We keep getting asked for an M8 cage nut, so let's make our own. Cabinet builders need a strong M8 thread (6H) in sheet too thin to tap, at places where nobody can hold a nut once the cabinet is closed. They fit it by hand from behind while the back is open, then drive the screw from the front. It goes into the trade's square hole, 12.3 x 12.3 with R1 corners, in plate from 1.8 to 3.2 mm. Plan on 2,000,000 a year.

Screws get tightened to 15 N m. Before that, the fitter leans on the screw with up to 100 N to start it, and the thread may drag at 0.5 N m. The nut mustn't pop out or spin. Holes are often out of line, so it has to accept 0.3 mm in any direction. Fitting should take no more than 50 N from a thumb or a flat blade, and it has to come out again and be fit for reuse. Behind the plate there is a 20 x 20 mm space, 8.5 mm deep once the screw is tight. Keep each one under 10 g, so a bag of a hundred stays under a kilo. The cabinets live indoors but see some condensation, and customers send back anything rusty.

We're a general fastener and small-metalware firm: turning, wire forming, spring coiling, presswork, cold forming, tapping, welding and some plastic moulding, with heat treaters, platers and strip and wire mills close by.

**Design reasoning**

**What the joint has to carry**

15 N m on an M8 screw gives 15 / (0.21 x 0.008), or some 9,000 N of clamp load. The nut sits behind a 12.3 hole, so that load must reach the plate over whatever overlaps the hole's edges. The other loads are small: 100 N rearward as the screw is started, and 0.5 N m of thread drag. The difficult demand is the snap. Something wider than the hole must pass through it under 50 N, spring back, and do so again later.

**Where the spring lives**

I want one piece of strip to hold the nut and grip the plate. It is a U: a base behind the nut, two walls, two shoulders turned in over the nut, and two wings that go through the hole and hook over its front. A moulded plastic cage would be easy to flex, but the shoulders lie between nut and plate and see over 300 MPa, which would crush it. So the cage is steel.

The obvious spring is the wing alone, on a stiff box. Tipped into the thickest plate, each hook has to give about 1.6 mm. A wing has only some 4.5 mm of height above the shoulder, and 3 x 206,000 x 0.5 x 1.6 / (2 x 4.5²) is over 12,000 MPa. No steel does that. The whole U must bend, base included.

By my estimate that takes 21 N at the hook. The lever down to the base is 11.8 mm, so the base sees 248 N mm. Its weakest section is beside the screw hole. The hole is 9.5 mm, because the screw can wander 0.4 one way and 0.55 the other. In a base 14 mm long that leaves 4.5 mm of metal and about 1,320 MPa. I add a rounded lip at each end, making it 16 mm there. The section becomes 6.5 x 0.5 and the stress 248 / (6.5 x 0.5² / 6) = 915 MPa. Soft strip would take a set, so the cage is spring strip C60S (listed as C45), hardened after forming to 44 to 50 HRC, which yields near 1,350.

The peak is at the roots of the small tabs on the base's edge, which I blend with R0.7. I estimate 1,280 MPa there, still to be tested. That settles the strip at 0.5 mm: at the same movement stress goes with thickness, and 0.6 would take the peak past 1,500.

The walls need room to bend inward. Upright, they would start 0.25 mm from the nut and hit it almost at once. Leaning out by 8 degrees, they stand about 1.1 mm clear at the top of the nut, enough for the 0.8 mm they move there. If someone squeezes harder, the wall meets the nut at about 2.3 mm of hook travel, and the nut acts as the stop, though the tab roots yield from about 1.7 mm.

**Gripping plate from 1.8 to 3.2**

The wings are 12 mm across at the neck and flare by 12 degrees. At the front face of 1.8 plate they are 0.06 mm a side wider than the hole, and at 3.2 about 0.4 mm, so they press outward on any plate in the range. They are 10.6 mm long in the 12.3 hole. If the cage is twisted, their ends meet the hole's other two sides within about 8 degrees.

The hooks are 16.8 mm across, 2.25 mm a side beyond the hole. Their tips leave 4.1 mm above the shoulder, so that 3.2 plate can tip in the throat as the cage goes in. That makes the cage 12.3 mm high overall.

**The nut and its seat**

The nut is 15 mm square. At 14.4, a screw 0.3 mm out of line would leave the far side 0.55 mm of contact and about 730 MPa, far more than mild steel bears. A 17 mm one would seat better, but the same walls round it would measure 20.3 mm and overrun the space. It is 5.2 mm thick, as 5.5 would bring cage and nut to 10.1 g. A usual 6.8 mm nut would add 2.2 g; with the same free lift it would also need a cage 9.3 mm deep.

Between the countersinks there is 4.2 mm of thread. Its shear area is about π x 8 x 4.2 x 0.87 = 92 mm², so 9,000 N gives 98 MPa, which soft cold-heading steel C10C carries easily.

Bending asks more of it. At the hole's edges each shoulder pushes back with 4,500 N, some 3.85 mm further out than the thread pulls, and the section through the thread is 7.8 x 5.2 mm. That gives 4,500 x 3.85 / (7.8 x 5.2² / 6) = 490 MPa at the surface, which yields. The whole section gives way only if the steel yields below about 330. Cold forming hardens C10C, but whether by enough has to be tested.

Each shoulder has a flat about 1.3 x 12 mm. As the screw tightens, the hole's rear edge rides on the root of each wing and moves it in by about 0.55 mm. The flats rise 4 degrees toward the wing when free, so that they then lie level. On the plate they press with 9,000 / (2 x 1.3 x 12) = 290 MPa. On the nut the contact is narrower, from the hole's edge to the start of the nut's edge radius: 1.15 x 11.2 mm a side, or 350 MPa. With the nut 0.3 mm aside, the far side keeps 0.85 mm and sees 4,500 / (0.85 x 11.2) = 470 MPa. A mild steel seat bears about 490.

Four tabs, 2.3 mm wide, stop the nut lengthwise. They stand 2.7 mm above the base, so with the nut drawn up 1.5 mm they still overlap it by 1.2.

**Making two million**

The cage is blanked and formed in a progressive die. This asks for one thickness, inside bends of at least 0.75 mm, and blanks laid at 45 degrees so that no tight bend runs along the grain. The lips double as the ties to the carrier strip. Hardening follows forming, then tumbling and barrel zinc plating, with a bake because steel this hard is prone to hydrogen cracking. There are no closed hems to trap the bath.

Sawing and drilling nuts from square bar would waste metal and time at this volume. I cold form them from wire in three blows, pierce, tap and zinc plate them. That asks for rounded corners and no undercuts. Both faces are alike, so a nut can be fed either way up.

Nothing is bought in but strip, wire and outside treatment.

**Getting the nut past the wings**

Cage and nut are plated apart, so the thread and hidden faces are covered. The gap between the wings is 11 mm at the neck. Pushed straight down, the nut would spread each by 2 mm, which overstrains the base. Instead the cage sits wings up in a nest and the nut slides in at 40 degrees, one edge under a shoulder. It is then pressed flat, which I estimate spreads each wing by 0.9 mm. That strains the base nearly as much as fitting the cage does, so whether it takes a set here has to be tested. Thread, float and wing spacing are gauged, and the nuts are bagged.

**Check against the brief**

- Thread, hole and plate range: shown at nominal size only; M8 6H, with wings and throat sized for 12.3 square and 1.8 to 3.2 mm. The grip in 1.8 plate is light, at 0.06 mm a side, so a cage formed too narrow could sit loose there until the screw is tight. The wings have to be designed afresh, for the reason given below the list, and the new ones have to be wider at that height.
- 15 N m: to be tested. With the nut centred the seat sees 350 MPa. With the nut 0.3 mm aside, the far side sees 470 MPa of the 490 or so it bears, too close to call on an estimate. The greater doubt is the nut's bending between the two shoulders, where its surface yields: how far it bends, and how much preload that costs, only a tightening test can show. Before that, the yield strength that C10C reaches in forming has to be established; if it is below 330 MPa, the nut needs a stronger steel.
- 0.3 mm misalignment: met for float, at 0.4 mm toward the walls and 0.55 toward the tabs. To shift 0.3 mm toward a wall, the nut climbs the bend at the wall's foot by about 0.2 mm.
- 100 N push: to be tested. In 1.8 plate the cage slides back about 2.2 mm before the hooks lie on the plate, so it briefly needs nearly 10 mm behind. The hole's edge then bears on the hooks' bends and wedges the wings inward; how far has to be worked out for the new hooks.
- 0.5 N m without spinning: the geometry stops both nut and cage; the holding torque is to be tested.
- Fitting under 50 N: estimated at 21 N on the hook or 45 N on the wall; to be tested.
- Removal and reuse: missed where the mounted part presses the hooks down, otherwise to be tested. At nominal size the tab roots see 1,280 of the 1,350 MPa at which they yield, too little in hand to rule out a set. Nor does anything stop the hook at the 1.6 mm it needs: the nut does so only at 2.3, past yield. The new wings need less travel and an earlier stop. A cage formed 0.15 mm a side too wide would just yield at the tab roots, so wing spacing has to be gauged.
- Space behind: met in flat plate, at 18.3 x 17.1 mm and 7.7 deep, or about 8 with the base bowed by the tight screw; missed in dished plate, at 9.1 to 10.5 against 8.5.
- Mass: met, at about 9.7 g with thread and zinc.
- Condensation: zinc on both pieces; to be tested, once its thickness and passivation are specified.
- Volume: both processes suit 2,000,000 a year.

The miss that stays open is at the front. The hooks stand 1.4 mm proud of the thickest plate and 2.8 of the thinnest. Unless the plate is dished round the hole, the mounted part presses them down. Pressed down they bend for good, as the shoulders are clamped by then and the short wings can't give that much. Wide bends and a throat that lets thick plate tip in cost that height.

The model below still has the wings and hooks described above, and it shouldn't be released with them. They have to be designed afresh, so that pressed hooks slide back within the 8.5 mm behind instead of bending: any hook that catches 3.2 plate stands at least 3.2 + 0.5 - 1.8 = 1.9 mm proud of 1.8 plate. Dishing the plate for the present ones won't do, as it sets the cage 1.4 to 2.8 mm further back, where it needs 9.1 to 10.5 mm.

design.py (build123d, millimetres) builds the pieces and their assembly, and ends with product, the parts list, where each made piece names the folder of its shop programs. Its other words: bodies: what moves as one, the first standing still; joints: a tree, each at 0 in the pose drawn; after: joints that move first; holds_by: the pair that keeps a setting, or hand, or load; flexible: thin and springy; stops: copies that meet at the end of a range; order: each copy with the way it comes from, and how far; show: about six seconds of the product at work; stands: false if it is held, hung or bolted down; mounted: what a wall, door or bench holds; slack: loose by nature, but captive; limbs: a latch, tab or flap that bends as part of its piece; carries: the load of its use; yearly: how many are made in a year; spec: the ratings, loads, sizes and flows of such a product; turn: leaves its place by turning; tools: tool points with their payload.

FILE: design.py
"""M8 snap-in cage nut: a square nut that floats in a sprung cage."""

from math import cos, radians, sin

from build123d import *


# Mounting plate: the trade's hole for M8 cage nuts, 12.3 square with R1 corners, in plate of 1.8 to 3.2.
# The 9.5 hole of a 19 inch post is for M4 to M6, and doesn't take this size.
PLATE_HOLE = 12.3

T = 0.5
BEND_R = 1.5 * T  # inside, the tightest that the strip bears
BASE_W = 16.5  # across the feet of the walls
LENGTH = 17.1  # over the tabs
BASE_HOLE_D = 9.5  # clears the screw at full float
WALL_L, WALL_LEAN = 14, 8
SHOULDER_H = 7.7  # at the wing's root
SHOULDER_RISE = 4  # toward the wing: it lies level between nut and plate once the screw has drawn the wing in
TAPER_TILT, TAPER_R = 40, 1.2  # the shoulder narrows from wall to wing
NECK_W = 12  # across the roots; the hole's rear edge draws each in by 0.6 and comes to lie on the shoulder's flat
WING_L, WING_LEAN = 10.6, 12  # the wings flare, so that they press on the hole's front edge in the thinnest plate too
HEIGHT = 12.3  # room for the thickest plate to tip between shoulder and hook, past these wide bends
HOOK_W, HOOK_R, HOOK_RISE = 16.8, 1.6, 4  # as on all such nuts the hooks stand proud: the plate is dished, or the mounted part presses them down
TAB_W, TAB_H, TAB_PITCH = 2.3, 3.2, 11.1
TAB_ROOT_R = 0.7  # blends a tab into the base, which flexes there
LIP_SPAN, LIP_W, LIP_ROOT_W, LIP_R = 16, 3.6, 6.2, 1.5  # the lips make up for the hole, so that the base bends evenly
CORNER_R = 0.25

# Nut
NUT_W, NUT_H = 15, 5.2  # wide enough to seat on both shoulders with the screw 0.3 out of line
NUT_CORNER_R, NUT_EDGE_R = 0.8, 0.2
FACE_D, CROWN_R, CROWN_ANGLE = 17.5, 5, 20  # the flat of each face, and its rounding toward the corners
THREAD_D, PITCH = 8, 1.25  # ISO 261 M8-6H, tapped through
SINK_D = 9


def heading(angle):
    return Vector(cos(radians(angle)), sin(radians(angle)))


def meet(a, angle_a, b, angle_b):
    """Where the lines through two points cross."""
    return Axis(a, heading(angle_a)).intersect(Axis(b, heading(angle_b)))


# Middle of the strip from the base's centre to a hook's tip: corners in (x, z), and their inside radii
ROOT_CENTRE = Vector(NECK_W / 2 + BEND_R, SHOULDER_H + BEND_R)
SHOULDER, WING = (ROOT_CENTRE - heading(a) * (BEND_R + T / 2) for a in (90 - SHOULDER_RISE, -WING_LEAN))
TIP = Vector(HOOK_W / 2, HEIGHT - T / 2)
FOOT = meet((0, T / 2), 0, Vector(BASE_W / 2, 0) - heading(-WALL_LEAN) * T / 2, 90 - WALL_LEAN)
KNEE = meet(FOOT, 90 - WALL_LEAN, SHOULDER, -SHOULDER_RISE)
ROOT = meet(SHOULDER, -SHOULDER_RISE, WING, 90 - WING_LEAN)
CREST = meet(WING, 90 - WING_LEAN, TIP, HOOK_RISE)
SIDE = [Vector(0, T / 2), FOOT, KNEE, ROOT, CREST, TIP]
SIDE_RADII = [BEND_R, BEND_R, BEND_R, HOOK_R]

# The same to a tab's tip, in (y, z)
TAB = [Vector(0, T / 2), Vector((LENGTH - T) / 2, T / 2), Vector((LENGTH - T) / 2, TAB_H)]
TAB_IN, TAB_OUT = (TAB_PITCH - TAB_W) / 2, (TAB_PITCH + TAB_W) / 2

# Flank of a lip: (x, y, corner radius). The edge of the base at its foot lies 0.3 short of the tabs' bends
LIP = [(LIP_W / 2, LIP_SPAN / 2, LIP_R), (LIP_ROOT_W / 2, WALL_L / 2, LIP_R)]

# Movements
FLOAT = Vector(0, (LENGTH - NUT_W) / 2 - T, SHOULDER_H - 2 * T - NUT_H - 0.04)  # from the middle of the base to the tabs and shoulders, which fall 0.04 toward the nut's edge
TWIST = 2.5  # each way, with the nut lying on the base; drawn up in the middle it turns 5
SQUEEZE = 8.5  # each wing: 1.8 at the hook, of which tipping through the thickest plate needs 1.6; the bent wall meets the nut at 2.3
SPREAD = 7.5  # each wing: 1.0 at the neck, of which pressing the nut in needs 0.9
FLEX_X = 1
RAISED = 0.85 * FLOAT.length
FEED_TILT = 40  # of the chute that brings the nut


def make_cage():
    with BuildPart() as cage:
        # One quarter: base, wall, shoulder and hooked wing
        with BuildSketch(Plane.XZ):
            with BuildLine() as side:
                FilletPolyline(SIDE, radius=[r + T / 2 for r in SIDE_RADII])
            trace(line_width=T)
        extrude(amount=-WALL_L / 2)

        # The shoulder tapers from the middle of its outer bend to the middle of its inner one
        slope = Plane.XY.rotated((0, TAPER_TILT, 0))
        bends = side.edges().filter_by(GeomType.CIRCLE).sort_by(Axis.Y)
        wide, narrow = (slope.to_local_coords(Plane.XZ.from_local_coords(bend @ 0.5)) for bend in bends[1:3])
        with BuildSketch(slope.offset(wide.Z - TAB_H)):
            with BuildLine():
                FilletPolyline((-HEIGHT, WALL_L), (-HEIGHT, WING_L / 2), (narrow.X, WING_L / 2), (wide.X, WALL_L / 2), (wide.X + T, WALL_L / 2), (wide.X + T, WALL_L),
                               radius=[0, 0, TAPER_R, TAPER_R, 0, 0], close=True)
            make_face()
        extrude(amount=HEIGHT, mode=Mode.SUBTRACT)
        tip = cage.faces().sort_by_distance((TIP.X, WING_L / 4, TIP.Y))[0]
        fillet(tip.edges().sort_by(Axis.Y)[-1], CORNER_R)

        # Retaining tab, blended into the edge of the base
        with BuildSketch(Plane.YZ.offset(TAB_OUT)):
            with BuildLine():
                FilletPolyline(TAB, radius=BEND_R + T / 2)
            trace(line_width=T)
        extrude(amount=-TAB_W - TAB_ROOT_R)
        with BuildSketch(), Locations((TAB_IN, WALL_L / 2)):
            RectangleRounded(TAB_W, TAB_H, TAB_ROOT_R, align=(Align.MAX, Align.MIN))
        extrude(amount=TAB_H, mode=Mode.SUBTRACT)
        fillet(cage.faces().sort_by_distance((TAB_PITCH / 2, (LENGTH - T) / 2, TAB_H + T))[0].edges().filter_by(Axis.Y), CORNER_R)

        # Lip
        with BuildSketch():
            with BuildLine():
                edge = [(0, 0, 0), (0, LIP_SPAN / 2, 0), *LIP, (TAB_IN, WALL_L / 2, 0), (TAB_IN, 0, 0)]
                FilletPolyline([(x, y) for x, y, r in edge], radius=[r for x, y, r in edge], close=True)
            make_face()
        extrude(amount=T, dir=(0, 0, 1))

        mirror(about=Plane.YZ)
        mirror(about=Plane.XZ)  # the rear has the same tabs and lip
        Hole(BASE_HOLE_D / 2)
    return cage.part


def make_nut():
    with BuildPart() as nut:
        # Crowned on both faces, so that it can be fed either way up
        with BuildSketch(Plane.XZ):
            with BuildLine():
                face = Polyline((THREAD_D / 2, NUT_H / 2), (THREAD_D / 2, (SINK_D - THREAD_D) / 2), (SINK_D / 2, 0), (FACE_D / 2, 0))
                crown = JernArc(face @ 1, face % 1, CROWN_R, CROWN_ANGLE)
                Polyline(crown @ 1, ((crown @ 1).X, NUT_H / 2), face @ 0)
            make_face()
        revolve(axis=Axis.Z)
        mirror(about=Plane.XY.offset(NUT_H / 2))
        with BuildSketch():
            RectangleRounded(NUT_W, NUT_W, NUT_CORNER_R)
        extrude(amount=NUT_H, mode=Mode.INTERSECT)
        fillet(nut.edges(Select.NEW).filter_by(Axis.Z, reverse=True), NUT_EDGE_R)
    return nut.part


if __name__ == "__main__":
    assembly = Compound(children=[
        Location() * make_cage(),  # Cage-1
        Location((0, 0, T)) * make_nut(),  # Nut-1
    ])

product = {
    "name": "M8 cage nut",
    "yearly": 2_000_000,
    "pieces": {
        "Cage": {"folder": "cage", "material": "steel C45", "finish": "zinc steel", "flexible": True},
        "Nut": {"folder": "nut", "material": "cold-heading steel C10C", "finish": "zinc steel"},
    },
    "bodies": {"cage": ["Cage-1"], "nut": ["Nut-1"]},
    "joints": [
        {"name": "float", "type": "turn-slide", "on": "cage", "moves": "nut", "at": [0, 0, T], "axis": list(FLOAT.normalized()), "about": [0, 0, 1],
         "range": {"slide": [0, FLOAT.length], "turn": [-TWIST, TWIST]}, "slack": True, "holds_by": "load"},
    ],
    "stops": [
        {"joint": joint, "at": end, "between": ["Nut-1", "right wing"]}
        for joint, end in (("float.slide", 0), ("float.slide", FLOAT.length), ("float.turn", -TWIST), ("float.turn", TWIST))
    ],
    "limbs": [
        {"name": name, "of": "Cage-1", "box": [[x0, -LENGTH, -T], [x1, LENGTH, HEIGHT + T]], "at": [side * FLEX_X, 0, T / 2], "axis": [0, -side, 0],
         "range": [-SPREAD, SQUEEZE], "after": {"float.slide": RAISED}}
        for name, side, x0, x1 in (("left wing", -1, -BASE_W, -FLEX_X), ("right wing", 1, FLEX_X, BASE_W))
    ],
    "order": [
        {"put": ["Cage-1"]},
        {"put": ["Nut-1"], "turn": {"at": [-NUT_W / 2, 0, (NUT_H - T) / 2], "axis": [0, -1, 0], "angle": FEED_TILT},
         "from": [heading(FEED_TILT).X, 0, heading(FEED_TILT).Y], "travel": LENGTH},
    ],
    "show": [
        {"move": {"left wing": SQUEEZE, "right wing": SQUEEZE, "float.slide": RAISED}, "seconds": 1.5},
        {"move": {"left wing": 0, "right wing": 0, "float.slide": 0}, "seconds": 0.5},
        {"move": {"float.turn": TWIST}, "seconds": 0.6},
        {"move": {"float.turn": -TWIST}, "seconds": 0.9},
        {"move": {"float.turn": 0, "float.slide": FLOAT.length}, "seconds": 1.5},
        {"move": {"float.slide": 0}, "seconds": 1},
    ],
    "stands": False,
    "mounted": ["Cage-1"],  # the plate holds it by its hooks and shoulders, not by its base
    "carries": [{"on": ["Nut-1"], "newtons": 100}],  # the push of the screw as it is started
    "spec": {
        "size": [18.3, LENGTH, HEIGHT],
        "grams": 9.7,
        # Running torque only: the screw's preload, 9 kN at 15 N m, passes from the nut to the plate through the shoulders' flats,
        # each 1.3 x 12, at 290 MPa on the plate and up to 470 on the nut
        "loads": [{"joint": "float.turn", "newton_metres": 0.5}],
        "mates": [["Nut-1", "M8"], ["Cage-1", f"square hole {PLATE_HOLE} in plate 1.8 to 3.2"]],
        "swap": {"pull": [0, 0, -1], "grip": "Cage-1", "release": "right wing", "tools": True},
    },
}
